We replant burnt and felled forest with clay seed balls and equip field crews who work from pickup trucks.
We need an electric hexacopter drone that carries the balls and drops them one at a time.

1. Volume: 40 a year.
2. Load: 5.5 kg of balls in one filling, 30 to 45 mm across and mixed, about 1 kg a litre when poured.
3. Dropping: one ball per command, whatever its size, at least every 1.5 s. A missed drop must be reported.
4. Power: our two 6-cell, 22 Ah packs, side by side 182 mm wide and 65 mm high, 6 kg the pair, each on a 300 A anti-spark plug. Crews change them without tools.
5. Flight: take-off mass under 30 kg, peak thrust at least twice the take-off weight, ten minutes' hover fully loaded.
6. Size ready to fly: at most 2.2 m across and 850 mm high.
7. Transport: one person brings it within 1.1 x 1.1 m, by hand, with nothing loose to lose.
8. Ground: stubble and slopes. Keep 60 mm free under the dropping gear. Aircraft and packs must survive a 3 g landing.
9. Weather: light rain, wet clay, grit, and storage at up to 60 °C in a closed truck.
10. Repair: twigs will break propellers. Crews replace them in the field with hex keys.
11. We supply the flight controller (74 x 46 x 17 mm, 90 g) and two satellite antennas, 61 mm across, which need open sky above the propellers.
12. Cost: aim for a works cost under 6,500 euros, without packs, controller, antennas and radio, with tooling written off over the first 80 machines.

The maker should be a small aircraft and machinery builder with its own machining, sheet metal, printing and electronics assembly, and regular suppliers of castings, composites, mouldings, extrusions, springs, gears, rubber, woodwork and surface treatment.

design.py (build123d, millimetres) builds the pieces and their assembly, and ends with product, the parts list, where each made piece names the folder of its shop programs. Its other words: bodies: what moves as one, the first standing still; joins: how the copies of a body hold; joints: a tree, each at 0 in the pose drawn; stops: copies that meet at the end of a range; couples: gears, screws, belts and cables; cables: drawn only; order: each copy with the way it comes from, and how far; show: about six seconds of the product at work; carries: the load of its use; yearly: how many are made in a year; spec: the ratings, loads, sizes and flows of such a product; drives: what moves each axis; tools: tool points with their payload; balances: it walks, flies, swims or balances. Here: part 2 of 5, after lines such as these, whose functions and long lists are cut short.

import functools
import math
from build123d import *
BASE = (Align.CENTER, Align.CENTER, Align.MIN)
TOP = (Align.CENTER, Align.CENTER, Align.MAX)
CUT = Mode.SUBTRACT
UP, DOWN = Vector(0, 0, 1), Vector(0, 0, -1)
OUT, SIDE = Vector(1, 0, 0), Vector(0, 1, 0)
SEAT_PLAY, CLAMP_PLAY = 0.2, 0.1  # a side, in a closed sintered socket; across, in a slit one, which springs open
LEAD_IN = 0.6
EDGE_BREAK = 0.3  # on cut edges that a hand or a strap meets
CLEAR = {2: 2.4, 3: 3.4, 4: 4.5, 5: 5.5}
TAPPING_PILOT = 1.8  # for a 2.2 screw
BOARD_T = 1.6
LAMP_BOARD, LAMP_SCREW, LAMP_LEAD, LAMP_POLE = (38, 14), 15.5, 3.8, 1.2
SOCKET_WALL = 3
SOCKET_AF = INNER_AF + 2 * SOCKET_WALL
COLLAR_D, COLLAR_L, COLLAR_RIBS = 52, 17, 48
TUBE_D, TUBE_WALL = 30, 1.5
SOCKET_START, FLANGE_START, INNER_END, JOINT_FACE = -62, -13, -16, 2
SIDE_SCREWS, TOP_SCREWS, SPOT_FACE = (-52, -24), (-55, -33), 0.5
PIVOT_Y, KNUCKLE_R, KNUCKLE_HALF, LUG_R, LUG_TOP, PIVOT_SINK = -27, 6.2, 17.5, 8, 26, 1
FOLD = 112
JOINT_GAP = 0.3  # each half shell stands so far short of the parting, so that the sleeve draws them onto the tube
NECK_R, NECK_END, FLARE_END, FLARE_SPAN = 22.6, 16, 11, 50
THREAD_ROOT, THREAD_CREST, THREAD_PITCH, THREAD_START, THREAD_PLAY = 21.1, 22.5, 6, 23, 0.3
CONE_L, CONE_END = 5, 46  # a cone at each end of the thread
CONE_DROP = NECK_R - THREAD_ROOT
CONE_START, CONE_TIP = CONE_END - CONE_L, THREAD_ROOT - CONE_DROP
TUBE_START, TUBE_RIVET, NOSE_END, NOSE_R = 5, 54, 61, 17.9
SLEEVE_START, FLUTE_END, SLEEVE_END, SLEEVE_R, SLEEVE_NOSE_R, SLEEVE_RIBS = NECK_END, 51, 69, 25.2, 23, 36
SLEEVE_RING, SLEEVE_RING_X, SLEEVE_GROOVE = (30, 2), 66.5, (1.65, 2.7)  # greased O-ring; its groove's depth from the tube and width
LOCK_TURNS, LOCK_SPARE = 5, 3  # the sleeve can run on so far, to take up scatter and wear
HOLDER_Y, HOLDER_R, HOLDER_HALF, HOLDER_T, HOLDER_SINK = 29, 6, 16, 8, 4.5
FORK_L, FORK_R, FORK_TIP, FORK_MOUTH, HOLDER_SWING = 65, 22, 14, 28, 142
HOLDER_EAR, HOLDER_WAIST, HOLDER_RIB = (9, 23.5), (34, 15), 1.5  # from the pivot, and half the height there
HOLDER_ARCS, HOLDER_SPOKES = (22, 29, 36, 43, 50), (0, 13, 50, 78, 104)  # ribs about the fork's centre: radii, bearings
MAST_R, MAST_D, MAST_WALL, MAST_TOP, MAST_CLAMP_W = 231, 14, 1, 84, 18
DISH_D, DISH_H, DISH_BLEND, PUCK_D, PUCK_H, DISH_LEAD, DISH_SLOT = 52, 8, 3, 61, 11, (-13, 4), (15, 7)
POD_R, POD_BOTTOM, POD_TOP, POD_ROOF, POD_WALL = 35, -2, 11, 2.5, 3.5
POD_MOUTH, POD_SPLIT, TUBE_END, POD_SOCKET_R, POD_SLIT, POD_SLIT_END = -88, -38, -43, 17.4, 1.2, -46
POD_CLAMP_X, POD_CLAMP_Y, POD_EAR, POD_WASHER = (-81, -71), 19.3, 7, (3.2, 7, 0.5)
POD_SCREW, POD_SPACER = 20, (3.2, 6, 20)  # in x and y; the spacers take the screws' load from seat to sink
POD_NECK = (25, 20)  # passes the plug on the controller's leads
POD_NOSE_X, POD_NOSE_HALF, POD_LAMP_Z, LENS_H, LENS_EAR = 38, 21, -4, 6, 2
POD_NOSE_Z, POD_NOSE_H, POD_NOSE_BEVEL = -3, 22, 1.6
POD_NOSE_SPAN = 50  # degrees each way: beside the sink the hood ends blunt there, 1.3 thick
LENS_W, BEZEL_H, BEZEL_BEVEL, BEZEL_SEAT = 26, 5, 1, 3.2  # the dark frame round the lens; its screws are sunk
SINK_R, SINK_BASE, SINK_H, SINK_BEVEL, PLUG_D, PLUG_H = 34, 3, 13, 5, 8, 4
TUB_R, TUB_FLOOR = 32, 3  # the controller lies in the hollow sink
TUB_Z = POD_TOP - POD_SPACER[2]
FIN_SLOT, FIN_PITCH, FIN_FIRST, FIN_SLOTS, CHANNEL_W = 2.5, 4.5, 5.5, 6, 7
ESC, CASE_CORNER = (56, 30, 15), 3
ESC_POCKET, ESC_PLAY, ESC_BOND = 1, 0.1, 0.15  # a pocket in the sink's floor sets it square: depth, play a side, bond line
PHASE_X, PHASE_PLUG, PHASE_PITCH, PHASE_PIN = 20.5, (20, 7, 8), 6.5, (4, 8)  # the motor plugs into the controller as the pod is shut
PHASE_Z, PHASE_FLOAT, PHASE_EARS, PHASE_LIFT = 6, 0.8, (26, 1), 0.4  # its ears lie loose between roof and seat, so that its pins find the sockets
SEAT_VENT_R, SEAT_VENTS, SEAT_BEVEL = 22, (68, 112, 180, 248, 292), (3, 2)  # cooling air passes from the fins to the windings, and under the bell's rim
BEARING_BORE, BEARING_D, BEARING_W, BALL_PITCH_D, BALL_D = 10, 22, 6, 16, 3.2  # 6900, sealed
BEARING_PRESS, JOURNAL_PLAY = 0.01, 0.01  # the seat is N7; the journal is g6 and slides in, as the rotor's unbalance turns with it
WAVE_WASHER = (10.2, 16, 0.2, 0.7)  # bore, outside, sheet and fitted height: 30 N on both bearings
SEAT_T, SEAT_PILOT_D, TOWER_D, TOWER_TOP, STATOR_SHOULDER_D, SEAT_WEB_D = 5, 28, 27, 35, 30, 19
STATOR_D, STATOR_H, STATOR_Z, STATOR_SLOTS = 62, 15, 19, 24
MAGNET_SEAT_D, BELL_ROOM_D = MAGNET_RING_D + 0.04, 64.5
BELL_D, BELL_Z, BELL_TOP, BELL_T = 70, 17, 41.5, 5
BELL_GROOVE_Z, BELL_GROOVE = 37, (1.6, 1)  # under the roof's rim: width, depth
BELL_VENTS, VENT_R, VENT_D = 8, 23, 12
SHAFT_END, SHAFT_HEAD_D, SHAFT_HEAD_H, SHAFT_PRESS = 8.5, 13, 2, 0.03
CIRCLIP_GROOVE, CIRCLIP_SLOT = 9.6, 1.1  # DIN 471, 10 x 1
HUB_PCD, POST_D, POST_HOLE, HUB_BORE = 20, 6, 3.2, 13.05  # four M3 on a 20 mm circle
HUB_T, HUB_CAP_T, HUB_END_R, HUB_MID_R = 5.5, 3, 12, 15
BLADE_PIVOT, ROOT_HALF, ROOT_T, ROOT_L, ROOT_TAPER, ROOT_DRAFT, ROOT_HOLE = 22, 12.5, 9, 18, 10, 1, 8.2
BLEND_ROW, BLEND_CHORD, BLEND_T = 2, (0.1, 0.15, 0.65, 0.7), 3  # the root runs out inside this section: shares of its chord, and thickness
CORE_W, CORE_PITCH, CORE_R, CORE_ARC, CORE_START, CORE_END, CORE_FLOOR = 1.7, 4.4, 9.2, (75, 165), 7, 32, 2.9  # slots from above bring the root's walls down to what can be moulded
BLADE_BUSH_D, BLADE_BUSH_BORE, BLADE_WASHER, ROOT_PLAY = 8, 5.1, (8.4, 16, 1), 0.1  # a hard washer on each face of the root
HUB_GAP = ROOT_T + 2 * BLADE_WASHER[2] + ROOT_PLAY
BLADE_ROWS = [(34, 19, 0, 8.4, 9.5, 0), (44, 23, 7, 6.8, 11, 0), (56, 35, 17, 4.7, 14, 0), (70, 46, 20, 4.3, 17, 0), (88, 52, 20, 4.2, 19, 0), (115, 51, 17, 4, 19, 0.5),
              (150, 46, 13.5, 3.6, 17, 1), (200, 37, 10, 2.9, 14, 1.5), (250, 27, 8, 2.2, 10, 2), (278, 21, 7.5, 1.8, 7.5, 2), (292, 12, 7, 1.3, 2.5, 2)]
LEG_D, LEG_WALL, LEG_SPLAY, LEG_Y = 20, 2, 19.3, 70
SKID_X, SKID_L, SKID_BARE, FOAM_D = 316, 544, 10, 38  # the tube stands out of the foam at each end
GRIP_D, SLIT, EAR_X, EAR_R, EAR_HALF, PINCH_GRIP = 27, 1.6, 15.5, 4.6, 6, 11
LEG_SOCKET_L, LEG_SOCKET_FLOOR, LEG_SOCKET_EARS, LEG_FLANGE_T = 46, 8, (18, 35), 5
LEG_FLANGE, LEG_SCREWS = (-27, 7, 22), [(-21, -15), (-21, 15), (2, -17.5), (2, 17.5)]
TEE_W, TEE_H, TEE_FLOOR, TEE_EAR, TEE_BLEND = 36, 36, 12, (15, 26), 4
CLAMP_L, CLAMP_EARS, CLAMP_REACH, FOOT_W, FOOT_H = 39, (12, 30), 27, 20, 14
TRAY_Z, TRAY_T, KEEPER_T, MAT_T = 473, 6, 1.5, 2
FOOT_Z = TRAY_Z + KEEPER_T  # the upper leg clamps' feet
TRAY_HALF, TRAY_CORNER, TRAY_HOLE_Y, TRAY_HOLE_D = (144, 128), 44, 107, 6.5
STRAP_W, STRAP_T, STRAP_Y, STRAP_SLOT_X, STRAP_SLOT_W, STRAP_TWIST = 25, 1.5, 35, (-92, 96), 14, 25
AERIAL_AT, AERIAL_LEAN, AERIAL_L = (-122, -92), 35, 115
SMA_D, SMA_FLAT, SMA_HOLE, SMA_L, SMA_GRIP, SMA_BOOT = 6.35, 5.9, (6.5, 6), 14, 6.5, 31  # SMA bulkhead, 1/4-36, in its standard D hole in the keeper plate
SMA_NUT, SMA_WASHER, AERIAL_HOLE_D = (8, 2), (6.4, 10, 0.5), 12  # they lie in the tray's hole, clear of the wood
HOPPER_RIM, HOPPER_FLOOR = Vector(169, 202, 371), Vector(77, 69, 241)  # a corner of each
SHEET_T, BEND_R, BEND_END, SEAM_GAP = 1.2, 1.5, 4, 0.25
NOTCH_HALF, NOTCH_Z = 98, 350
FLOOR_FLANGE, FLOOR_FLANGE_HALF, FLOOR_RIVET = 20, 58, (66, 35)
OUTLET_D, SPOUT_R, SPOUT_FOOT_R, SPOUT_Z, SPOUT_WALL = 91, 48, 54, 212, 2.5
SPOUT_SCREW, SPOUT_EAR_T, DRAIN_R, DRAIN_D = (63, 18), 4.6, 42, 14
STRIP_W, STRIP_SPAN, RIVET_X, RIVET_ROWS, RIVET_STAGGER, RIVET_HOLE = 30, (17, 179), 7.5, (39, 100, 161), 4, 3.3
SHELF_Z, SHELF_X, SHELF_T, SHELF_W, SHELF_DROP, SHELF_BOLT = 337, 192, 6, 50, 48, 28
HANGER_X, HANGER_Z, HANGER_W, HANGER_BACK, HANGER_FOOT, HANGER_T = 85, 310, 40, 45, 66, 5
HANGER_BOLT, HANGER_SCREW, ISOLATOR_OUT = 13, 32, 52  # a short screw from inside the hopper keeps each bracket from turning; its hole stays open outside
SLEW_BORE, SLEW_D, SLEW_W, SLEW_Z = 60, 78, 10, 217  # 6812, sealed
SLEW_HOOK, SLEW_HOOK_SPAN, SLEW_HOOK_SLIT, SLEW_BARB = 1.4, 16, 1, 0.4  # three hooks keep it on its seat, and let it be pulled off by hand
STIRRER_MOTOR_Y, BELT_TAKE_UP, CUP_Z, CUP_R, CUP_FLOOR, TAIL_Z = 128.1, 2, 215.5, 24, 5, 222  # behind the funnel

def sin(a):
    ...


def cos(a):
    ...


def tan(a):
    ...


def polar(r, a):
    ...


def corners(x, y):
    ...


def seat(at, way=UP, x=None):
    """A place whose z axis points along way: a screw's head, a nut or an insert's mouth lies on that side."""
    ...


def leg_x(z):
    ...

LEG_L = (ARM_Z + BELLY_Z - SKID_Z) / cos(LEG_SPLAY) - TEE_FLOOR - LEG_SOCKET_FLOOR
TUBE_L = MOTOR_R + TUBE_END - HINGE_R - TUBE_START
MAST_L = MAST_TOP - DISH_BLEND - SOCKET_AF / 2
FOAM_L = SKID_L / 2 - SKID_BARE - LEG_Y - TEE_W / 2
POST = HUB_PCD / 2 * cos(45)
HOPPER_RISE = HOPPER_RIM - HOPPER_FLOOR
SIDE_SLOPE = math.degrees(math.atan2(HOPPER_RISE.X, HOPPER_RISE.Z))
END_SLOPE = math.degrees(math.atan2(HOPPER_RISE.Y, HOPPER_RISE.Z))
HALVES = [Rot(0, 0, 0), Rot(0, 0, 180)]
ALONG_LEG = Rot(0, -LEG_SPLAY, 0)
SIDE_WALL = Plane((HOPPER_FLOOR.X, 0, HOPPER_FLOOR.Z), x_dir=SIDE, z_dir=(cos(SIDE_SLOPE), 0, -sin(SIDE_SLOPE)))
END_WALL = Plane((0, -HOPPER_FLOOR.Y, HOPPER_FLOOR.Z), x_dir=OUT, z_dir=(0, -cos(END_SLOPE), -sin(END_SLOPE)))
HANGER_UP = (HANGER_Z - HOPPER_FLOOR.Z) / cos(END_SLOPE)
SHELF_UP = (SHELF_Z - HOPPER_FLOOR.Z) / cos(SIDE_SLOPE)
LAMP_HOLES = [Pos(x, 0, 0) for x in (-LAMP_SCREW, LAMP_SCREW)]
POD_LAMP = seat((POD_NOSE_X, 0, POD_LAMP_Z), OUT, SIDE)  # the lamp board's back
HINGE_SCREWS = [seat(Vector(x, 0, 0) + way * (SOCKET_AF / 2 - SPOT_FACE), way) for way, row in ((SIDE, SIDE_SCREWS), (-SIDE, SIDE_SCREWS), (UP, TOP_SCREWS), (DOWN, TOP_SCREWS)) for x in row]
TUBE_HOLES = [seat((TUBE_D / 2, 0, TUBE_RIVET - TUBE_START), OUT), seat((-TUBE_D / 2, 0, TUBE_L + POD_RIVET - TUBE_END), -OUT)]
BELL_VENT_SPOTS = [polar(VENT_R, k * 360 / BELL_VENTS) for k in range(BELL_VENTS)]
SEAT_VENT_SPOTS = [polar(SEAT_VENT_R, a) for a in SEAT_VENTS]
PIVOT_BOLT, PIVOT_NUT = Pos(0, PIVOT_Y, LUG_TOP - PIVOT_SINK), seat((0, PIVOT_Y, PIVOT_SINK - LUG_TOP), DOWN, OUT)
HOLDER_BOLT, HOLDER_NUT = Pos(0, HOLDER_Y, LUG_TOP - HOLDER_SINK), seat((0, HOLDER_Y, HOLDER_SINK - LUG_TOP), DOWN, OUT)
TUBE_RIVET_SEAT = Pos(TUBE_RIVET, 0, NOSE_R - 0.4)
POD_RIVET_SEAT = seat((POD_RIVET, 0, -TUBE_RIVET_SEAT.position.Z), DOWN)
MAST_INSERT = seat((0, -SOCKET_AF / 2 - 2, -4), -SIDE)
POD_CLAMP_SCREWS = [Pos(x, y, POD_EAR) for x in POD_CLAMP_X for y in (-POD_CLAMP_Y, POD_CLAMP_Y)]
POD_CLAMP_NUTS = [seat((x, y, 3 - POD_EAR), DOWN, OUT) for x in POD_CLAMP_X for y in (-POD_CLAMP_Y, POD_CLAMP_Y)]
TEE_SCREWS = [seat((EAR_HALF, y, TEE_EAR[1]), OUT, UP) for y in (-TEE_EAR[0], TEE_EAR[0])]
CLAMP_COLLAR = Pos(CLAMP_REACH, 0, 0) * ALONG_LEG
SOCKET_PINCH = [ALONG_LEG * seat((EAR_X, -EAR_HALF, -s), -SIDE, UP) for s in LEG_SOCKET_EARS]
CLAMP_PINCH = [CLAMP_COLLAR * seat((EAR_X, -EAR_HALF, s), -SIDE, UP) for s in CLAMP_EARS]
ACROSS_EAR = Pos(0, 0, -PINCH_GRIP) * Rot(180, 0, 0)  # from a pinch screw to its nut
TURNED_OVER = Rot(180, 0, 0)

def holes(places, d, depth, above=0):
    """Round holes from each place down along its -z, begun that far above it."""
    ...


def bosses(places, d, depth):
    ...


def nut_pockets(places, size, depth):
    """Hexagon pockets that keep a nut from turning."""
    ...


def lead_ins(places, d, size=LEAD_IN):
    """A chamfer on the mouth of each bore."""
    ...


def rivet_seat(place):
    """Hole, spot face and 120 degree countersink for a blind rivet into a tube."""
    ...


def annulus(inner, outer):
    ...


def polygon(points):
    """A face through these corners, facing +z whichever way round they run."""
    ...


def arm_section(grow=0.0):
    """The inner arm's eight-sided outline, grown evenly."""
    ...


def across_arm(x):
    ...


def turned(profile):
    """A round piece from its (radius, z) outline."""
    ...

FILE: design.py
def make_root_collar():
    r = COLLAR_D / 2
    with BuildPart() as collar:
        add(turned([(0, 0), (r - 0.7, 0), (r - 0.7, COLLAR_L - 3), (r - 3, COLLAR_L), (0, COLLAR_L)]))
        with PolarLocations(r - 0.7, COLLAR_RIBS):
            Box(1.4, 1.6, COLLAR_L - 4, align=BASE)
        extrude(arm_section(SEAT_PLAY), COLLAR_L, mode=CUT)
        loft([Plane.XY.offset(COLLAR_L - LEAD_IN) * arm_section(SEAT_PLAY), Plane.XY.offset(COLLAR_L) * arm_section(SEAT_PLAY + LEAD_IN)], mode=CUT)
    return collar.part


@functools.cache
def half_turn(play):
    """Half a turn of the lock's right-hand trapezoid thread, about z."""
    root, crest = THREAD_ROOT - 0.5, THREAD_CREST + play
    with BuildPart() as ridge:
        with BuildLine() as path:
            Helix(THREAD_PITCH, THREAD_PITCH / 2, THREAD_ROOT)
        with BuildSketch(Plane.XZ):
            side = [(CONE_TIP, 1.6 + play)] * (play > 0) + [(root, 1.6 + play), (crest, 0.8 + play)]  # the sleeve's groove stays open where it runs into the cone
            Polygon(*[(r, -z) for r, z in side], *side[::-1], align=None)
        sweep(path=path.line, is_frenet=True)
    return ridge.part


def thread(halves, play=0.0):
    """Half turns of the lock thread in the hinge's frame: even ones lie on +y, odd ones on -y."""
    start = seat((THREAD_START, 0, 0), OUT, DOWN)
    return [start * Pos(0, 0, k * THREAD_PITCH / 2) * Rot(0, 0, 180 * k) * half_turn(play) for k in halves]


def half_shell(start, side):
    """A threaded half shell on the +y or -y side of the tube: neck, cone, thread and cone."""
    outline = [(start, TUBE_D / 2), (start, NECK_R), (NECK_END, NECK_R), (NECK_END + CONE_L, THREAD_ROOT), (CONE_START, THREAD_ROOT), (CONE_END, CONE_TIP), (CONE_END, TUBE_D / 2)]
    with BuildPart() as shell:
        revolve(polygon(outline).rotate(Axis.X, -90 * side), Axis.X, 180)
        add(thread(range(side < 0, 5, 2)))
        split(bisect_by=Plane((0, side * JOINT_GAP, 0), z_dir=SIDE * side))
    return shell.part


def make_inner_hinge():
    """Its half shell cradles the outer arm's tube, which reaches almost to the pivot, and takes the lift straight from it."""
    half = SOCKET_AF / 2
    with BuildPart() as hinge:
        extrude(across_arm(SOCKET_START) * arm_section(SOCKET_WALL), FLANGE_START - SOCKET_START)
        with BuildSketch(across_arm(FLANGE_START)):
            RectangleRounded(SOCKET_AF, 2 * LUG_TOP, 2)
        extrude(amount=JOINT_FACE - FLANGE_START)
        # lugs for the fold pivot and the holder, above and below
        for way in (1, -1):
            with BuildSketch(Plane.XY.offset(way * LUG_TOP)):
                Polygon((-26, -9), (-6, PIVOT_Y - 5), (JOINT_FACE, PIVOT_Y), (JOINT_FACE, 0), (-26, 0), align=None)
                with Locations((0, PIVOT_Y)):
                    Circle(LUG_R)
            extrude(amount=-way * (LUG_TOP - KNUCKLE_HALF - SEAT_PLAY))
            with BuildSketch(Plane.XY.offset(way * LUG_TOP)):
                Polygon((FLANGE_START, 15), (JOINT_FACE, 15), (JOINT_FACE, HOLDER_Y), (-HOLDER_R + 0.5, HOLDER_Y + 2), align=None)
                with Locations((0, HOLDER_Y)):
                    Circle(HOLDER_R)
            extrude(amount=-way * (LUG_TOP - HOLDER_HALF))
            with BuildSketch(Plane.XY.offset(way * LUG_TOP)):
                Polygon((-22, -8), (-9, -23), (-7, -20), (-14, -3), (-22, -3), align=None)
                Polygon((-11, -3), (-5, -18), (-1, -17), (-1, -3), align=None)
                with Locations((-6, 4), (-6, 13)):
                    Rectangle(9, 6)
            extrude(amount=-way * 3, mode=CUT)
            bosses([seat((sum(TOP_SCREWS) / 2, 0, way * (half + 1.5)), UP * way)], 11, 2)
        with Locations([(x, -half, z) for x in (-10.5, -7.5) for z in (-8, 8)]):
            Box(1.8, 6, 13, mode=CUT)
        add(half_shell(JOINT_FACE, 1))
        flare = polygon([(JOINT_FACE, NECK_R - 1), (JOINT_FACE, LUG_TOP - 0.2), (JOINT_FACE + 3, NECK_R + 1.2), (FLARE_END, NECK_R - 0.1), (FLARE_END, NECK_R - 1)])
        for start in (-89, 89 - FLARE_SPAN):
            revolve(flare.rotate(Axis.X, start), Axis.X, FLARE_SPAN)  # blends the shell into the flange, above and below
        extrude(across_arm(SOCKET_START) * arm_section(SEAT_PLAY), INNER_END - SOCKET_START, mode=CUT)
        loft([across_arm(SOCKET_START) * arm_section(SEAT_PLAY + LEAD_IN), across_arm(SOCKET_START + LEAD_IN) * arm_section(SEAT_PLAY)], mode=CUT)
        holes([seat((JOINT_FACE, 0, 0), OUT)], TUBE_D, JOINT_FACE - INNER_END + 1)  # way for the leads
        holes(HINGE_SCREWS, CLEAR[3], SOCKET_WALL)
        holes(HINGE_SCREWS, 6.4, 0, above=SPOT_FACE)
        holes([PIVOT_BOLT], 5.2, 2 * LUG_TOP)
        holes([PIVOT_BOLT], 9, 0, above=PIVOT_SINK)
        nut_pockets([PIVOT_NUT], 5, PIVOT_SINK)
        holes([HOLDER_BOLT], 4.2, 2 * LUG_TOP)
        holes([HOLDER_BOLT], 7.5, 0, above=HOLDER_SINK)
        nut_pockets([HOLDER_NUT], 4, HOLDER_SINK)
    return hinge.part


def make_outer_hinge():
    start, ring, bore = JOINT_FACE + JOINT_GAP, CONE_END + JOINT_GAP, TUBE_D + 2 * SEAT_PLAY
    reach, mouth = -PIVOT_Y - SOCKET_AF / 2, seat((NOSE_END, 0, 0), OUT)
    with BuildPart() as hinge:
        with Locations((start, -JOINT_GAP, 0)):
            Box(ring - start, TUBE_D / 2 + 1, TUBE_D + 2, align=(Align.MIN, Align.MAX, Align.CENTER))
        with Locations(mouth):
            Cylinder(NOSE_R, NOSE_END, align=TOP, mode=Mode.INTERSECT)
        add(half_shell(start, -1))
        revolve(polygon([(ring, 0), (ring, NOSE_R), (NOSE_END - 1, NOSE_R), (NOSE_END, NOSE_R - 1), (NOSE_END, 0)]), Axis.X)
        with Locations((0, PIVOT_Y, 0)):
            Cylinder(KNUCKLE_R, 2 * KNUCKLE_HALF)
        extrude(polygon([(start, -10), (start, PIVOT_Y), (4, PIVOT_Y - 4.5), (SLEEVE_START - LOCK_SPARE, -20), (SLEEVE_START - LOCK_SPARE, -10)]), 14, both=True)
        with Locations(Pos(0, PIVOT_Y, 0) * Rot(0, 0, FOLD) * Pos(-4.5, reach / 2, 0)):
            Box(9, reach, 2 * KNUCKLE_HALF)  # heel of the knuckle: it meets the socket when the arm is folded
        holes([mouth], bore, NOSE_END - TUBE_START)
        holes([mouth], TUBE_D - 2 * TUBE_WALL, NOSE_END)
        lead_ins([mouth], bore)
        holes([Pos(0, PIVOT_Y, KNUCKLE_HALF)], 5.2, 2 * KNUCKLE_HALF)
        rivet_seat(TUBE_RIVET_SEAT)
    return hinge.part


def make_lock_sleeve():
    """Screws over both half shells; its two cones draw them onto the tube, at the pivot and at their tips."""
    bore, slope, lip, nose = THREAD_ROOT + THREAD_PLAY, CONE_DROP / CONE_L, TUBE_D / 2 + 0.4, NOSE_R + 0.3
    with BuildPart() as sleeve:
        revolve(polygon([(SLEEVE_START, NECK_R), (SLEEVE_START, SLEEVE_R), (FLUTE_END, SLEEVE_R), (FLUTE_END + 4, SLEEVE_NOSE_R), (SLEEVE_END - 2, SLEEVE_NOSE_R), (SLEEVE_END, SLEEVE_NOSE_R - 2),
                         (SLEEVE_END, lip), (NOSE_END + LOCK_SPARE, lip), (NOSE_END + LOCK_SPARE, nose), (CONE_END + (CONE_TIP - nose) / slope, nose),
                         (CONE_START - THREAD_PLAY / slope, bore), (NECK_END + (NECK_R - bore) / slope, bore)]), Axis.X)
        for groove in thread(range(-3, 6), THREAD_PLAY):
            add(groove, mode=CUT)
        holes([seat((SLEEVE_RING_X + SLEEVE_GROOVE[1] / 2, 0, 0), OUT)], TUBE_D + 2 * SLEEVE_GROOVE[0], SLEEVE_GROOVE[1])
        with Locations(seat((SLEEVE_START + 1.5, 0, 0), OUT)):
            with PolarLocations(SLEEVE_R, SLEEVE_RIBS):
                Box(1.4, 2.3, FLUTE_END - SLEEVE_START - 2.5, align=BASE)
    return sleeve.part


def make_arm_holder():
    """Swings out to take the next arm's tube when that is folded."""
    face = Plane.XZ.offset(-HOLDER_T / 2)
    rest, (ear, high), (waist, low) = HOLDER_Y - SOCKET_AF / 2, HOLDER_EAR, HOLDER_WAIST
    with BuildPart() as holder:
        with BuildSketch() as outline:
            with BuildLine():
                Polyline((0, HOLDER_HALF - 0.5), (-ear, HOLDER_HALF - 0.5), (-ear, high))
                Spline((-ear, high), (-waist, low), (-FORK_L + 2, FORK_R), (-FORK_L - FORK_TIP, FORK_R - 4), tangents=((-1, -0.15), (-1, -0.5)))
                Polyline((-FORK_L - FORK_TIP, FORK_R - 4), (-FORK_L - FORK_TIP, FORK_MOUTH / 2 + 2), (-FORK_L - 5, FORK_MOUTH / 2), (-FORK_L, 0))
                mirror(about=Plane.XZ)
                Line((0, HOLDER_HALF - 0.5), (0, 0.5 - HOLDER_HALF))
            make_face()
            with Locations((-FORK_L, 0)):
                Circle(TUBE_D / 2 + 0.5, mode=CUT)
        extrude(face * outline.sketch, HOLDER_T)
        with BuildSketch() as cells:
            add(outline.sketch)
            offset(amount=-HOLDER_RIB, kind=Kind.INTERSECTION)
            Rectangle(2 * (ear + 3), 2 * high, mode=CUT)
            with Locations((-FORK_L, 0)):
                add([annulus(r, r + HOLDER_RIB) for r in HOLDER_ARCS], mode=CUT)
                for bearing in {way * a for a in HOLDER_SPOKES for way in (-1, 1)}:
                    Rectangle(FORK_L, HOLDER_RIB, rotation=bearing, align=(Align.MIN, Align.CENTER), mode=CUT)
        extrude([face * cell for cell in cells.faces() if cell.area > 5], HOLDER_T - 3, face.z_dir, mode=CUT)
        Cylinder(HOLDER_R, 2 * HOLDER_HALF)
        with Locations((-38, -rest / 2 - 1.5, 0)):
            Box(6, rest - 3, 10)  # rests on the socket
        with Locations(Rot(0, 0, HOLDER_SWING) * Pos(5.5, (NECK_R - HOLDER_Y) / 2, 0)):
            Box(7, HOLDER_Y - NECK_R, 6)  # stop tab: it meets the neck when the holder is out
        Cylinder(2.1, 2 * HOLDER_HALF, mode=CUT)
    return holder.part


def round_tube(d, wall, length):
    with BuildPart() as tube:
        extrude(annulus(d / 2 - wall, d / 2), length)
    return tube.part


def make_outer_arm():
    with BuildPart() as arm:
        add(round_tube(TUBE_D, TUBE_WALL, TUBE_L))
        holes(TUBE_HOLES, RIVET_HOLE, TUBE_WALL + 1)
    return arm.part


def make_mast_clamp():
    with BuildPart() as clamp:
        extrude(across_arm(0) * arm_section(SOCKET_WALL), MAST_CLAMP_W / 2, both=True)
        bosses([MAST_INSERT], 10, 3)
        with Locations((0, 0, SOCKET_AF / 2)):
            Cylinder(MAST_D / 2 - MAST_WALL - SEAT_PLAY, 18, align=BASE)
        chamfer(clamp.edges().group_by(Axis.Z)[-1], LEAD_IN)
        extrude(across_arm(0) * Pos(-SEAT_PLAY, 0) * arm_section(SEAT_PLAY), MAST_CLAMP_W / 2, both=True, mode=CUT)  # the screw draws the far side onto the arm
        holes([MAST_INSERT], 4, 6)
    return clamp.part


def make_mast():
    return round_tube(MAST_D, MAST_WALL, MAST_L)


def make_antenna_dish():
    spigot = MAST_D / 2 - MAST_WALL - SEAT_PLAY
    with BuildPart() as dish:
        add(turned([(0, -17), (spigot - LEAD_IN, -17), (spigot, LEAD_IN - 17), (spigot, -DISH_BLEND), (MAST_D / 2 + 0.5, -DISH_BLEND), (MAST_D / 2 + 4, 0), (DISH_D / 2 - 8, 0),
                    (DISH_D / 2, DISH_H - 2), (DISH_D / 2, DISH_H), (DISH_D / 2 - 4, DISH_H), (DISH_D / 2 - 9, 3), (0, 3)]))
        with BuildSketch(Plane.XY.offset(3)):
            with Locations(DISH_LEAD):
                SlotOverall(*DISH_SLOT, rotation=90)  # passes the plug on the antenna's lead
        extrude(amount=-3 - DISH_BLEND, mode=CUT)
    return dish.part


# ---------------------------------------------------------------- power pod


def pod_socket():
    """The pod's socket for a 30 mm tube, with its lip, cooling ribs and ears."""
    end = POD_SPLIT + 6
    with BuildPart() as socket:
        revolve(polygon([(POD_MOUTH, 0), (POD_MOUTH, POD_SOCKET_R + 0.8), (POD_MOUTH + 2, POD_SOCKET_R + 0.8), (POD_MOUTH + 2, POD_SOCKET_R), (end, POD_SOCKET_R), (end, 0)]), Axis.X)
        with Locations([Pos(POD_SPLIT - 3 - k * FIN_PITCH, 0, 0) * Rot(0, 90, 0) for k in range(6)]):
            Cylinder(POD_SOCKET_R + 1.3, 2)
        fin = polygon([(-21, 0), (-21, -10), (-15, -16), (15, -16), (21, -10), (21, 0)])
        extrude([(across_arm(POD_SPLIT - 3 - k * FIN_PITCH) * fin).face() for k in range(-1, 6)], 1, both=True)  # the sink's fins run on along the underside
        bosses([POD_RIVET_SEAT * Pos(0, 0, 0.7)], 10, 3)
        with BuildSketch():
            with Locations((sum(POD_CLAMP_X) / 2, 0)):
                RectangleRounded(POD_CLAMP_X[1] - POD_CLAMP_X[0] + 9, 2 * POD_CLAMP_Y + 9, 4)
        extrude(amount=POD_EAR, both=True)
        extrude(polygon([(POD_CLAMP_X[1], -20), (end, -22), (end, 22), (POD_CLAMP_X[1], 20)]), 4, both=True)
    return socket.part


def pod_nose():
    """The bevelled hood round the lamp."""
    front = POD_NOSE_X + BOARD_T
    with BuildPart() as nose:
        extrude(Plane.XY.offset(POD_NOSE_Z) * polygon([(18, -29), (front, -POD_NOSE_HALF), (front, POD_NOSE_HALF), (18, 29)]), POD_NOSE_H / 2, both=True)
        chamfer([edge for edge in nose.edges().filter_by(Plane.XY) if edge.center().X > 20], POD_NOSE_BEVEL)
    return nose.part


def phase_slot(play=0.0, length=PHASE_PLUG[0]):
    """The outline of the motor's plug."""
    with BuildSketch() as outline:
        with Locations((PHASE_X, 0)):
            SlotOverall(length + 2 * play, PHASE_PLUG[1] + 2 * play, rotation=90)
    return outline.sketch

def make_pod_housing():
    mouth = seat((POD_MOUTH, 0, 0), -OUT)
    with BuildPart() as pod:
        with BuildSketch(Plane.XY.offset(POD_BOTTOM)):
            Circle(POD_R)
            Polygon((POD_SPLIT, -21), (-18, -29.5), (-18, 29.5), (POD_SPLIT, 21), align=None)
        extrude(amount=POD_TOP - POD_BOTTOM)
        add(pod_socket())
        add(pod_nose())
        # room for the heat sink
        with BuildSketch(Plane.XY.offset(POD_BOTTOM)):
            Circle(SINK_R + SEAT_PLAY)
            for way in (-1, 1):
                add(polygon([(0, 0), polar(2 * SINK_R, way * POD_NOSE_SPAN), (0, way * 2 * SINK_R)]))
        extrude(amount=-POD_NOSE_H, mode=CUT)
        holes([Pos(0, 0, POD_TOP)], 2 * POD_R + 1.6, 0, above=10)  # room for the motor
        # room for the speed controller
        with BuildSketch(Plane.XY.offset(POD_BOTTOM)):
            Circle(POD_R - POD_WALL)
            with Locations(corners(POD_SCREW, POD_SCREW)):
                Circle(4.5, mode=CUT)
        extrude(amount=POD_TOP - POD_ROOF - POD_BOTTOM, mode=CUT)
        with BuildSketch(across_arm(TUBE_END)):
            with Locations((0, POD_TOP - POD_ROOF - POD_NECK[1] / 2)):
                RectangleRounded(*POD_NECK, 7)
        extrude(amount=-TUBE_END - POD_SCREW - 5, mode=CUT)
        holes([mouth], TUBE_D + CLAMP_PLAY, TUBE_END - POD_MOUTH)
        lead_ins([mouth], TUBE_D + CLAMP_PLAY)
        holes([Pos(0, 0, POD_TOP)], SEAT_PILOT_D + 0.2, POD_ROOF)
        extrude(Plane.XY.offset(POD_TOP) * phase_slot(PHASE_FLOAT), -POD_ROOF, mode=CUT)
        extrude(Plane.XY.offset(POD_TOP) * phase_slot(PHASE_FLOAT, PHASE_EARS[0]), -PHASE_EARS[1] - PHASE_LIFT, mode=CUT)
        holes([Pos(x, y, POD_TOP) for x, y in SEAT_VENT_SPOTS], VENT_D, POD_ROOF)
        holes([Pos(x, y, POD_TOP) for x, y in corners(POD_SCREW, POD_SCREW)], POD_SPACER[1] + 0.3, POD_SPACER[2])
        rivet_seat(POD_RIVET_SEAT)
        holes(POD_CLAMP_SCREWS, CLEAR[3], 2 * POD_EAR)
        holes(POD_CLAMP_SCREWS, POD_WASHER[1] + 0.4, 0, above=12)
        nut_pockets(POD_CLAMP_NUTS, 3, 12)
        with Locations(((POD_MOUTH + POD_SLIT_END) / 2, 0, 0)):
            Box(POD_SLIT_END - POD_MOUTH, 2 * POD_R, POD_SLIT, mode=CUT)
        # lamp
        with BuildSketch(Plane(POD_LAMP)):
            RectangleRounded(LAMP_BOARD[0] + 0.4, LAMP_BOARD[1] + 0.4, 2)
        extrude(amount=BOARD_T, mode=CUT)
        holes([POD_LAMP * p for p in LAMP_HOLES], TAPPING_PILOT, 5.6)
        holes([POD_LAMP * Pos(0, LAMP_LEAD, 0)], 5, 8)
    return pod.part


def make_pod_lens():
    with BuildPart() as lens:
        with BuildSketch():
            RectangleRounded(LAMP_BOARD[0], LAMP_BOARD[1], 2)
        extrude(amount=LENS_EAR)
        with BuildSketch():
            RectangleRounded(LENS_W, LAMP_BOARD[1], 2)
        extrude(amount=LENS_H, taper=5)
        fillet(lens.edges().group_by(Axis.Z)[-1], 1)
        Box(LENS_W - 3.5, LAMP_BOARD[1] - 3.5, LENS_H - 1.5, align=BASE, mode=CUT)
        with Locations((-4.2, 0, LENS_H), (4.2, 0, LENS_H)):
            Box(0.8, LAMP_BOARD[1], 0.4, align=TOP, mode=CUT)  # three cells
        holes([p * Pos(0, 0, LENS_EAR) for p in LAMP_HOLES], 2.4, LENS_EAR)
    return lens.part


def make_lens_bezel():
    """Frames the lens, and clamps it by its ears."""
    with BuildPart() as bezel:
        with BuildSketch():
            RectangleRounded(2 * POD_NOSE_HALF, LAMP_BOARD[1] + 4, 3)
        extrude(amount=BEZEL_H)
        chamfer(bezel.edges().group_by(Axis.Z)[-1], BEZEL_BEVEL)
        for width, depth in ((LAMP_BOARD[0], LENS_EAR), (LENS_W, BEZEL_H)):
            with BuildSketch():
                RectangleRounded(width + 2 * SEAT_PLAY, LAMP_BOARD[1] + 2 * SEAT_PLAY, 2)
            extrude(amount=depth, mode=CUT)
        holes([p * lifted(BEZEL_SEAT) for p in LAMP_HOLES], 2.4, BEZEL_SEAT)
        with BuildSketch(Plane.XY.offset(BEZEL_SEAT)):
            SlotCenterToCenter(2 * LAMP_SCREW, 4.8)
        extrude(amount=BEZEL_H, mode=CUT)
    return bezel.part


TUB_DEPTH = POD_BOTTOM - TUB_Z
SINK_PROFILE = [(0, -TUB_DEPTH), (TUB_R, -TUB_DEPTH), (TUB_R, 0), (SINK_R, 0), (SINK_R, SINK_BEVEL - SINK_H), (SINK_R - SINK_BEVEL, -SINK_H), (PLUG_D / 2, -SINK_H), (PLUG_D / 2, -SINK_H - PLUG_H),
                (0, -SINK_H - PLUG_H)]
FIN_SLOT_X = [way * (FIN_FIRST + k * FIN_PITCH) for way in (-1, 1) for k in range(FIN_SLOTS)]
INLET_ENDS = [(x, ESC[1] / 2 + FIN_SLOT if abs(x) < POD_SCREW - POD_SPACER[1] / 2 else max(math.sqrt(TUB_R**2 - x**2), ESC[1] / 2 + 1.5)) for x in sorted(FIN_SLOT_X)]  # clear of the controller and the spacers


def controller_pocket():
    with BuildSketch() as outline:
        RectangleRounded(ESC[0] + 2 * ESC_PLAY, ESC[1] + 2 * ESC_PLAY, CASE_CORNER + ESC_PLAY)
    return outline.sketch


def make_heat_sink():
    """The pod's finned tub. The speed controller lies in a pocket in its floor; beside it the slots break through and let the cooling air in."""
    floor = TUB_DEPTH + TUB_FLOOR
    with BuildPart() as sink:
        add(turned(SINK_PROFILE))
        extrude(Plane.XY.offset(-TUB_DEPTH) * controller_pocket(), -ESC_POCKET, mode=CUT)
        with Locations([(x, 0, -floor) for x in FIN_SLOT_X]):
            Box(FIN_SLOT, 2 * SINK_R, SINK_H, align=TOP, mode=CUT)
        with BuildSketch(Plane.XY.offset(-SINK_BASE)):
            with Locations([(x, way * (y + SINK_R / 2)) for x, y in INLET_ENDS for way in (-1, 1)]):
                SlotCenterToCenter(SINK_R, FIN_SLOT, rotation=90)
        extrude(amount=-SINK_H, mode=CUT)
        with Locations((0, -POD_SCREW, -floor), (0, POD_SCREW, -floor)):
            Box(2 * SINK_R, CHANNEL_W, SINK_H, align=TOP, mode=CUT)
        holes([Pos(x, y, -TUB_DEPTH) for x, y in corners(POD_SCREW, POD_SCREW)], CLEAR[3], TUB_FLOOR)
    return sink.part


SEAT_BOTTOM, SEAT_TOP, BELL_ROOF = POD_TOP - POD_ROOF + 0.5, POD_TOP + SEAT_T, BELL_TOP - BELL_T


def make_motor_seat():
    """Vented flange and bearing tower; the stator is bonded over the tower."""
    pilot, flange = SEAT_BOTTOM, SEAT_TOP
    bore, web = (BEARING_D - BEARING_PRESS) / 2, SEAT_WEB_D / 2
    with BuildPart() as motor_seat:
        add(turned([(bore + 0.3, pilot), (SEAT_PILOT_D / 2 - 0.3, pilot), (SEAT_PILOT_D / 2, pilot + 0.3), (SEAT_PILOT_D / 2, POD_TOP), (BELL_D / 2, POD_TOP), (BELL_D / 2, flange - SEAT_BEVEL[1]),
                    (BELL_D / 2 - SEAT_BEVEL[0], flange), (STATOR_SHOULDER_D / 2, flange),
                    (STATOR_SHOULDER_D / 2, STATOR_Z), (TOWER_D / 2, STATOR_Z), (TOWER_D / 2, TOWER_TOP - 0.3), (TOWER_D / 2 - 0.3, TOWER_TOP), (bore + 0.3, TOWER_TOP), (bore, TOWER_TOP - 0.3),
                    (bore, TOWER_TOP - BEARING_W), (web, TOWER_TOP - BEARING_W), (web, POD_TOP + BEARING_W), (bore, POD_TOP + BEARING_W), (bore, pilot + 0.3)]))
        holes([Pos(x, y, flange) for x, y in corners(POD_SCREW, POD_SCREW)], 3, SEAT_T)
        holes([Pos(x, y, flange) for x, y in SEAT_VENT_SPOTS], VENT_D, SEAT_T)
        extrude(Plane.XY.offset(flange) * phase_slot(PHASE_FLOAT), -SEAT_T, mode=CUT)
    return motor_seat.part


def make_bell():
    r, magnets, roof = BELL_D / 2, MAGNET_SEAT_D / 2, BELL_ROOF
    with BuildPart() as bell:
        add(turned([(BEARING_BORE / 2, roof), (BELL_ROOM_D / 2, roof), (BELL_ROOM_D / 2, STATOR_Z + STATOR_H), (magnets, STATOR_Z + STATOR_H), (magnets, BELL_Z + 0.3), (magnets + 0.3, BELL_Z), (r, BELL_Z),
                    (r, BELL_TOP - 1), (r - 1, BELL_TOP), (BEARING_BORE / 2, BELL_TOP)]))
        add(lifted(BELL_GROOVE_Z) * ring(BELL_D - 2 * BELL_GROOVE[1], BELL_D + 1, BELL_GROOVE[0]), mode=CUT)
        holes([Pos(x, y, BELL_TOP) for x, y in BELL_VENT_SPOTS], VENT_D, BELL_T)
        holes([Pos(x, y, BELL_TOP) for x, y in corners(POST, POST)], 3, BELL_T)
    return bell.part


def make_rotor_shaft():
    r, press, roof, top = (BEARING_BORE - JOURNAL_PLAY) / 2, (BEARING_BORE + SHAFT_PRESS) / 2, BELL_ROOF, BELL_TOP + SHAFT_HEAD_H
    groove = POD_TOP - CIRCLIP_SLOT
    return turned([(0, SHAFT_END), (r - 0.4, SHAFT_END), (r, SHAFT_END + 0.4), (r, groove), (CIRCLIP_GROOVE / 2, groove), (CIRCLIP_GROOVE / 2, POD_TOP), (r, POD_TOP), (r, roof),
                   (press, roof + 0.3), (press, BELL_TOP), (SHAFT_HEAD_D / 2, BELL_TOP), (SHAFT_HEAD_D / 2, top - 0.4), (SHAFT_HEAD_D / 2 - 0.4, top), (0, top)])


def make_rotor_spacer():
    """Passes the wave washer's push to the upper bearing's inner ring alone."""
    return round_tube(13.6, 1.7, BELL_ROOF - WAVE_WASHER[3] - TOWER_TOP)


def hub_outline():
    with BuildSketch() as outline:
        SlotCenterToCenter(2 * BLADE_PIVOT, 2 * HUB_END_R)
        Circle(HUB_MID_R)
        fillet([v for v in outline.vertices() if abs(v.X) < HUB_MID_R and abs(abs(v.Y) - HUB_END_R) < 0.01], 10)
    return outline.sketch


def make_hub():
    with BuildPart() as hub:
        extrude(hub_outline(), HUB_T)
        posts = [Pos(x, y, HUB_T + HUB_GAP) for x, y in corners(POST, POST)]
        bosses(posts, POST_D, HUB_GAP)
        holes(posts, POST_HOLE, HUB_T + HUB_GAP)
        holes([Pos(0, 0, HUB_T)], HUB_BORE, HUB_T)
        holes([Pos(x, 0, HUB_T) for x in (-BLADE_PIVOT, BLADE_PIVOT)], 5, HUB_T)
    return hub.part


def make_hub_cap():
    with BuildPart() as cap:
        extrude(hub_outline(), HUB_CAP_T)
        holes([Pos(x, y, HUB_CAP_T) for x, y in corners(POST, POST)], POST_HOLE, HUB_CAP_T)
        holes([Pos(x, 0, HUB_CAP_T) for x in (-BLADE_PIVOT, BLADE_PIVOT)], 5.2, HUB_CAP_T)
        holes([Pos(0, 0, HUB_CAP_T)], 8, HUB_CAP_T)
    return cap.part


def make_blade_bush():
    """The blade swings on it, and the blade's screw clamps through it."""
    return round_tube(BLADE_BUSH_D, (BLADE_BUSH_D - BLADE_BUSH_BORE) / 2, HUB_GAP)


def blade_plane(row):
    """The plane of a blade section: origin on the leading edge, x along the chord toward it."""
    r, _, angle, _, lead, rise = row
    return Plane((r - BLADE_PIVOT, lead * cos(angle), rise + lead * sin(angle)), x_dir=(0, cos(angle), sin(angle)), z_dir=OUT)


def camber(row, share):
    """The mean line's height at that share of the chord; the shank is symmetric."""
    return 0.14 * row[1] * min((row[0] - BLADE_ROWS[0][0]) / 40, 1) * share * (1 - share)


def aerofoil(row):
    """A cambered section with a blunt trailing edge."""
    chord, thick, land = row[1], row[3], 0.35
    stations = [(0.03, 0.5), (0.12, 0.84), (0.32, 1), (0.55, 0.87), (0.8, 0.5), (1, 0)]  # share of the chord, share of the thickness
    side = lambda way: [(-s * chord, camber(row, s) + way * (t * thick / 2 + s * s * land * (1 - t))) for s, t in stations]
    with BuildSketch(blade_plane(row)) as section:
        with BuildLine():
            skin = Spline(*side(-1)[::-1], (0, 0), *side(1))
            Line(skin @ 1, skin @ 0)
        make_face()
    return section.sketch


def root_cores():
    """An arc at each side of the eye, and slots along the shank; none lies across the pull."""
    with BuildSketch() as cores:
        SlotArc(Edge.make_circle(CORE_R, start_angle=CORE_ARC[0], end_angle=CORE_ARC[1]), CORE_W)
        mirror(about=Plane.XZ)
        with Locations(((CORE_START + CORE_END) / 2, 0)):
            with GridLocations(0, CORE_PITCH, 1, 4):
                SlotCenterToCenter(CORE_END - CORE_START, CORE_W)
    return cores.sketch


def root_blend(side):
    """Runs the root's end face, of that half width, out into the aerofoil, so that the shank has no step."""
    row, (nose, fore, aft, tail) = BLADE_ROWS[BLEND_ROW], BLEND_CHORD
    edge = side - ROOT_T / 2 * tan(ROOT_DRAFT) / cos(ROOT_TAPER)
    outline = [(side, nose, 0), (edge, fore, 1), (-edge, aft, 1), (-side, tail, 0), (-edge, aft, -1), (edge, fore, -1)]
    start = [(ROOT_L, y, way * ROOT_T / 2) for y, _, way in outline]
    end = [blade_plane(row).from_local_coords((-share * row[1], camber(row, share) + way * BLEND_T / 2)) for _, share, way in outline]
    return Solid.make_loft([Wire.make_polygon(start), Wire.make_polygon(end)], ruled=True)


@functools.cache
def make_left_blade():
    """For the rotors that turn anticlockwise."""
    x, y = polar(ROOT_HALF, 90 - ROOT_TAPER)
    with BuildPart() as blade:
        with BuildSketch():
            Circle(ROOT_HALF)
            Polygon((x, -y), (x + y / tan(ROOT_TAPER), 0), (x, y), align=None)
        extrude(amount=ROOT_T / 2, both=True, taper=ROOT_DRAFT)
        split(bisect_by=Plane.YZ.offset(ROOT_L), keep=Keep.BOTTOM)
        add(root_blend(y - (ROOT_L - x) * tan(ROOT_TAPER)))
        loft([aerofoil(row) for row in BLADE_ROWS])
        cores = extrude(Plane.XY.offset(ROOT_T / 2 + 1) * root_cores(), -ROOT_T - 1, taper=0.6, mode=Mode.PRIVATE)
        add(cores & lifted(CORE_FLOOR) * blade.part, mode=CUT)  # their floor follows the underside
        Cylinder(ROOT_HOLE / 2, ROOT_T, mode=CUT)
    return blade.part


def make_right_blade():
    """For the rotors that turn clockwise."""
    with BuildPart() as blade:
        add(mirror(make_left_blade(), Plane.XZ, mode=Mode.PRIVATE))
    return blade.part


# ---------------------------------------------------------------- landing gear and tray


def pinch_ears(screws):
    """Ears across a slit, each with its screw hole and nut pocket."""
    bosses(screws, 2 * EAR_R, 2 * EAR_HALF + 2.5)
    holes(screws, 6, 0, above=10)
    holes(screws, CLEAR[3], 2 * EAR_HALF)
    nut_pockets([p * ACROSS_EAR for p in screws], 3, 10)


def make_leg_socket():
    inner, outer, half = LEG_FLANGE
    mouth = ALONG_LEG * seat((0, 0, -LEG_SOCKET_L), DOWN)
    with BuildPart() as socket:
        bosses([mouth], GRIP_D, LEG_SOCKET_L + 6)
        split(bisect_by=Plane.XY, keep=Keep.BOTTOM)
        with BuildSketch():
            with Locations(((inner + outer) / 2, 0)):
                RectangleRounded(outer - inner, 2 * half, 5)
        extrude(amount=-LEG_FLANGE_T)
        extrude(Plane.XZ * polygon([(inner + 2, -1), (0, -1), (3, -36), (-2, -36)]), 2, both=True)  # gusset
        pinch_ears(SOCKET_PINCH)
        holes([mouth], LEG_D + CLAMP_PLAY, LEG_SOCKET_L - LEG_SOCKET_FLOOR)
        lead_ins([mouth], LEG_D + CLAMP_PLAY)
        with Locations(ALONG_LEG * Pos(EAR_X, 0, -LEG_SOCKET_L)):
            Box(2 * EAR_X - 2, SLIT, LEG_SOCKET_L - LEG_SOCKET_FLOOR - 3, align=BASE, mode=CUT)
        holes([Pos(x, y, 0) for x, y in LEG_SCREWS], CLEAR[3], LEG_FLANGE_T)
    return socket.part


def make_leg():
    return round_tube(LEG_D, LEG_WALL, LEG_L)


def make_skid():
    with BuildPart() as skid:
        add(round_tube(LEG_D, LEG_WALL, SKID_L))
        chamfer(skid.edges().filter_by(GeomType.CIRCLE), EDGE_BREAK)
    return skid.part


def make_foam_sleeve():
    return round_tube(FOAM_D, (FOAM_D - LEG_D) / 2, FOAM_L)


def make_tee():
    """One slit and two screws grip both the leg and the skid."""
    ends = [seat((0, y * TEE_W / 2, 0), SIDE * y) for y in (-1, 1)]
    with BuildPart() as tee:
        bosses(ends[:1], GRIP_D, TEE_W)
        Cylinder(GRIP_D / 2 - 0.3, TEE_H, align=BASE)
        fillet([edge for edge in tee.edges(Select.NEW) if edge.center().Z > 1], TEE_BLEND)
        pinch_ears(TEE_SCREWS)
        holes(ends[:1], LEG_D + CLAMP_PLAY, TEE_W)
        holes([Pos(0, 0, TEE_H)], LEG_D + CLAMP_PLAY, TEE_H - TEE_FLOOR)
        lead_ins([*ends, Pos(0, 0, TEE_H)], LEG_D + CLAMP_PLAY)
        Box(SLIT, 2 * TEE_W, TEE_H, align=BASE, mode=CUT)
    return tee.part


def make_leg_clamp():
    """Pinch collar with a level foot that the tray or the hopper hangs under."""
    top = CLAMP_COLLAR * Pos(0, 0, CLAMP_L)
    with BuildPart() as clamp:
        bosses([top], GRIP_D, CLAMP_L - 2)
        extrude(Plane.XZ * polygon([(-6.5, 0), (CLAMP_REACH - 8, 0), (8, 29), (2, 29), (-6.5, FOOT_H)]), FOOT_W / 2, both=True)
        split(bisect_by=Plane.XY)
        pinch_ears(CLAMP_PINCH)
        holes([top], LEG_D + CLAMP_PLAY, CLAMP_L + 10, above=5)
        lead_ins([top], LEG_D + CLAMP_PLAY)
        with Locations(top * Pos(EAR_X, 0, 0)):
            Box(2 * EAR_X - 2, SLIT, CLAMP_L, align=TOP, mode=CUT)
        holes([TURNED_OVER], 5, 10)
    return clamp.part


TRAY_BOLTS = corners(leg_x(FOOT_Z) - CLAMP_REACH, LEG_Y)
TRAY_HOLES = [(0, -TRAY_HOLE_Y), (0, TRAY_HOLE_Y)]
STRAP_GROOVE_W, STRAP_GROOVE_DEPTH = STRAP_W + 2, STRAP_T + 0.5


def tray_outline():
    with BuildSketch() as outline:
        Rectangle(2 * TRAY_HALF[0], 2 * TRAY_HALF[1])
        chamfer(outline.vertices(), TRAY_CORNER)
        fillet(outline.vertices(), 8)
    return outline.sketch


def strap_slots():
    with BuildSketch() as slots:
        with Locations([(x, y) for x in STRAP_SLOT_X for y in (-STRAP_Y, STRAP_Y)]):
            RectangleRounded(STRAP_SLOT_W, STRAP_GROOVE_W, 3)
    return slots.sketch


def strap_grooves():  # the straps pass under the keeper plate
    with BuildSketch() as grooves:
        with Locations([(sum(STRAP_SLOT_X) / 2, y) for y in (-STRAP_Y, STRAP_Y)]):
            RectangleRounded(STRAP_SLOT_X[1] - STRAP_SLOT_X[0] + 16, STRAP_GROOVE_W, 4)
    return grooves.sketch


def make_tray():
    with BuildPart() as tray:
        extrude(tray_outline(), -TRAY_T)
        extrude(strap_grooves(), -STRAP_GROOVE_DEPTH, mode=CUT)
        holes([Pos(x, y, 0) for x, y in TRAY_BOLTS], CLEAR[4], TRAY_T)
        holes([Pos(x, y, 0) for x, y in TRAY_HOLES], TRAY_HOLE_D, TRAY_T)
        holes([Pos(AERIAL_AT)], AERIAL_HOLE_D, TRAY_T)
    return tray.part


def d_outline(d, over_flat):
    with BuildSketch() as outline:
        Circle(d / 2)
        with Locations((over_flat - d / 2, 0)):
            Rectangle(d, d, align=(Align.MIN, Align.CENTER), mode=CUT)
    return outline.sketch


def make_keeper_plate(edge_break=EDGE_BREAK):
    """The tray's screws clamp it to the leg clamps. Each strap goes down through one slot and up through the other, so that it binds the battery to this plate."""
    with BuildPart() as plate:
        with BuildSketch():
            add(tray_outline())
            add(strap_slots(), mode=CUT)
        extrude(amount=KEEPER_T)
        if edge_break:
            chamfer(plate.edges().filter_by(Plane.XY), edge_break)
        with BuildSketch():
            with GridLocations(68, 76, 2, 3):
                RectangleRounded(58, 64, 8)
            with Locations(TRAY_BOLTS):
                Circle(CLEAR[4] / 2)
            with Locations(AERIAL_AT):
                add(d_outline(*SMA_HOLE))
        extrude(amount=KEEPER_T, mode=CUT)
    return plate.part


def make_tray_mat():
    with BuildPart() as mat:
        with BuildSketch():
            add(tray_outline())
            with Locations(corners(TRAY_HALF[0], LEG_Y + 18)):
                RectangleRounded(66, 66, 5, mode=CUT)  # clear of the clamps' feet
            add(strap_slots(), mode=CUT)
        extrude(amount=MAT_T)
    return mat.part


# ---------------------------------------------------------------- hopper


def setback(angle):
    """From a sheet's sharp outer corner to where the bend starts."""
    return (BEND_R + SHEET_T) * tan(angle / 2)


def bend(a, b, inward, onward, angle):
    """The bend that starts on the outer face's line a to b, runs onward and curls toward inward."""
    axis = Axis(a + inward * (BEND_R + SHEET_T), onward.cross(inward))
    revolve(Face(Wire.make_polygon([a, b, b + inward * SHEET_T, a + inward * SHEET_T])), axis, angle)


CORNER_ANGLE = SIDE_WALL.z_dir.get_angle(END_WALL.z_dir)
FLOOR_ANGLE = 90 - SIDE_SLOPE
SIDE_HEIGHT, END_HEIGHT = HOPPER_RISE.Z / cos(SIDE_SLOPE), HOPPER_RISE.Z / cos(END_SLOPE)
SIDE_BOLTS = [(y, SHELF_UP - SHELF_BOLT) for y in (-LEG_Y, LEG_Y)]
END_HOLES = [((HANGER_X, HANGER_UP + HANGER_BOLT), CLEAR[4]), ((HANGER_X, HANGER_UP + HANGER_SCREW), CLEAR[3])]
SEAM_RIVETS = {way: [(way * RIVET_X, s - way * RIVET_STAGGER) for s in RIVET_ROWS] for way in (-1, 1)}  # left and right of a seam, seen from outside
FLANGE_HOLES = [(FLOOR_RIVET, RIVET_HOLE), (SPOUT_SCREW, CLEAR[3])]


def corner_line(low, high):
    """Where a corner bend starts on a wall whose sharp edge runs from low to high."""
    low, high = Vector(low), Vector(high)
    along = (high - low).normalized()
    back = Vector(-along.Y, along.X) * setback(CORNER_ANGLE)
    return [tuple(p + back)[:2] for p in (low + along * BEND_END, high - along * BEND_END)]


SIDE_CORNER = corner_line((HOPPER_FLOOR.Y, 0), (HOPPER_RIM.Y, SIDE_HEIGHT))
END_CORNER = corner_line((HOPPER_FLOOR.X, 0), (HOPPER_RIM.X, END_HEIGHT))
NOTCH_UP = (NOTCH_Z - HOPPER_FLOOR.Z) / cos(SIDE_SLOPE)
SIDE_EDGE = [(FLOOR_FLANGE_HALF, setback(FLOOR_ANGLE)), *SIDE_CORNER, (HOPPER_RIM.Y - 9, SIDE_HEIGHT), (NOTCH_HALF + 8, SIDE_HEIGHT), (NOTCH_HALF, NOTCH_UP)]
SIDE_OUTLINE = SIDE_EDGE + [(-x, y) for x, y in SIDE_EDGE[::-1]]
END_OUTLINE = [(SEAM_GAP, 0), (HOPPER_FLOOR.X - 7, 0), *END_CORNER, (HOPPER_RIM.X - 9, END_HEIGHT), (SEAM_GAP, END_HEIGHT)]


def make_hopper_half():
    """A side wall, half of each end wall and a flange for the floor, folded from one blank."""
    inward = -SIDE_WALL.z_dir
    with BuildPart() as half:
        extrude(END_WALL * polygon(END_OUTLINE), -SHEET_T)
        for at, d in END_HOLES:
            holes([Location(END_WALL) * Pos(at)], d, SHEET_T)
        a, b = (SIDE_WALL.from_local_coords((-x, y)) for x, y in SIDE_CORNER)
        bend(a, b, inward, (b - a).normalized().cross(inward), CORNER_ANGLE)
        mirror(about=Plane.XZ)
        holes([h * Location(END_WALL) * Pos(p) for h, way in zip(HALVES, (1, -1)) for p in SEAM_RIVETS[way]], RIVET_HOLE, SHEET_T)
        extrude(SIDE_WALL * polygon(SIDE_OUTLINE), -SHEET_T)
        holes([Location(SIDE_WALL) * Pos(p) for p in SIDE_BOLTS], CLEAR[5], SHEET_T)
        a, b = (SIDE_WALL.from_local_coords((y, setback(FLOOR_ANGLE))) for y in (-FLOOR_FLANGE_HALF, FLOOR_FLANGE_HALF))
        bend(a, b, inward, -SIDE_WALL.y_dir, FLOOR_ANGLE)
        with Locations((HOPPER_FLOOR.X - setback(FLOOR_ANGLE), 0, HOPPER_FLOOR.Z)):
            Box(FLOOR_FLANGE, 2 * FLOOR_FLANGE_HALF, SHEET_T, align=(Align.MAX, Align.CENTER, Align.MIN))
        for (x, y), d in FLANGE_HOLES:
            holes([Pos(x, way * y, HOPPER_FLOOR.Z + SHEET_T) for way in (-1, 1)], d, SHEET_T)
        rim = [edge for edge in half.edges() if edge.bounding_box().min.Z > NOTCH_Z - SHEET_T and edge.length > 1.1 * SHEET_T and not edge.is_closed]
        chamfer(rim, EDGE_BREAK)
    return half.part


def belt_outline(large, small, apart):
    """Two circles, the smaller that far along y, and their tangents."""
    lean = math.degrees(math.asin((large - small) / apart))
    (x0, y0), (x1, y1) = polar(large, lean), polar(small, lean)
    with BuildSketch() as outline:
        with BuildLine():
            Line((x0, y0), (x1, y1 + apart))
            ThreePointArc((x1, y1 + apart), (0, apart + small), (-x1, y1 + apart))
            Line((-x1, y1 + apart), (-x0, y0))
            ThreePointArc((-x0, y0), (0, -large), (x0, y0))
        make_face()
    return outline.sketch


def make_hopper_floor():
    with BuildPart() as floor:
        with BuildSketch():
            RectangleRounded(2 * HOPPER_FLOOR.X, 2 * HOPPER_FLOOR.Y, 3)
            add(belt_outline(SPOUT_R, CUP_R, STIRRER_MOTOR_Y))  # a tongue covers the stirrer's belt
            Circle(OUTLET_D / 2, mode=CUT)
            for at, d in FLANGE_HOLES:
                with Locations(corners(*at)):
                    Circle(d / 2, mode=CUT)
        extrude(amount=-SHEET_T)
    return floor.part


def bearing_hooks():
    """The slits that free three hooks in the bearing's seat, and the hooks."""
    journal, top = SLEW_BORE / 2 - 0.1, SLEW_Z + SLEW_W
    back, barb, slit = journal - SLEW_HOOK, SLEW_BORE / 2 + SLEW_BARB, math.degrees(SLEW_HOOK_SLIT / journal)
    room = Plane.XZ * polygon([(back - SLEW_HOOK_SLIT, SLEW_Z), (journal + 1, SLEW_Z), (journal + 1, top), (back - SLEW_HOOK_SLIT, top)])
    hook = Plane.XZ * polygon([(back, SLEW_Z), (journal, SLEW_Z), (journal, top), (barb, top + barb - journal), (barb, top + 1), (journal - LEAD_IN, top + 3), (back, top + 3)])
    for bearing in range(0, 360, 120):
        revolve(Rot(0, 0, bearing - slit) * room, Axis.Z, SLEW_HOOK_SPAN + 2 * slit, mode=CUT)
        revolve(Rot(0, 0, bearing) * hook, Axis.Z, SLEW_HOOK_SPAN)
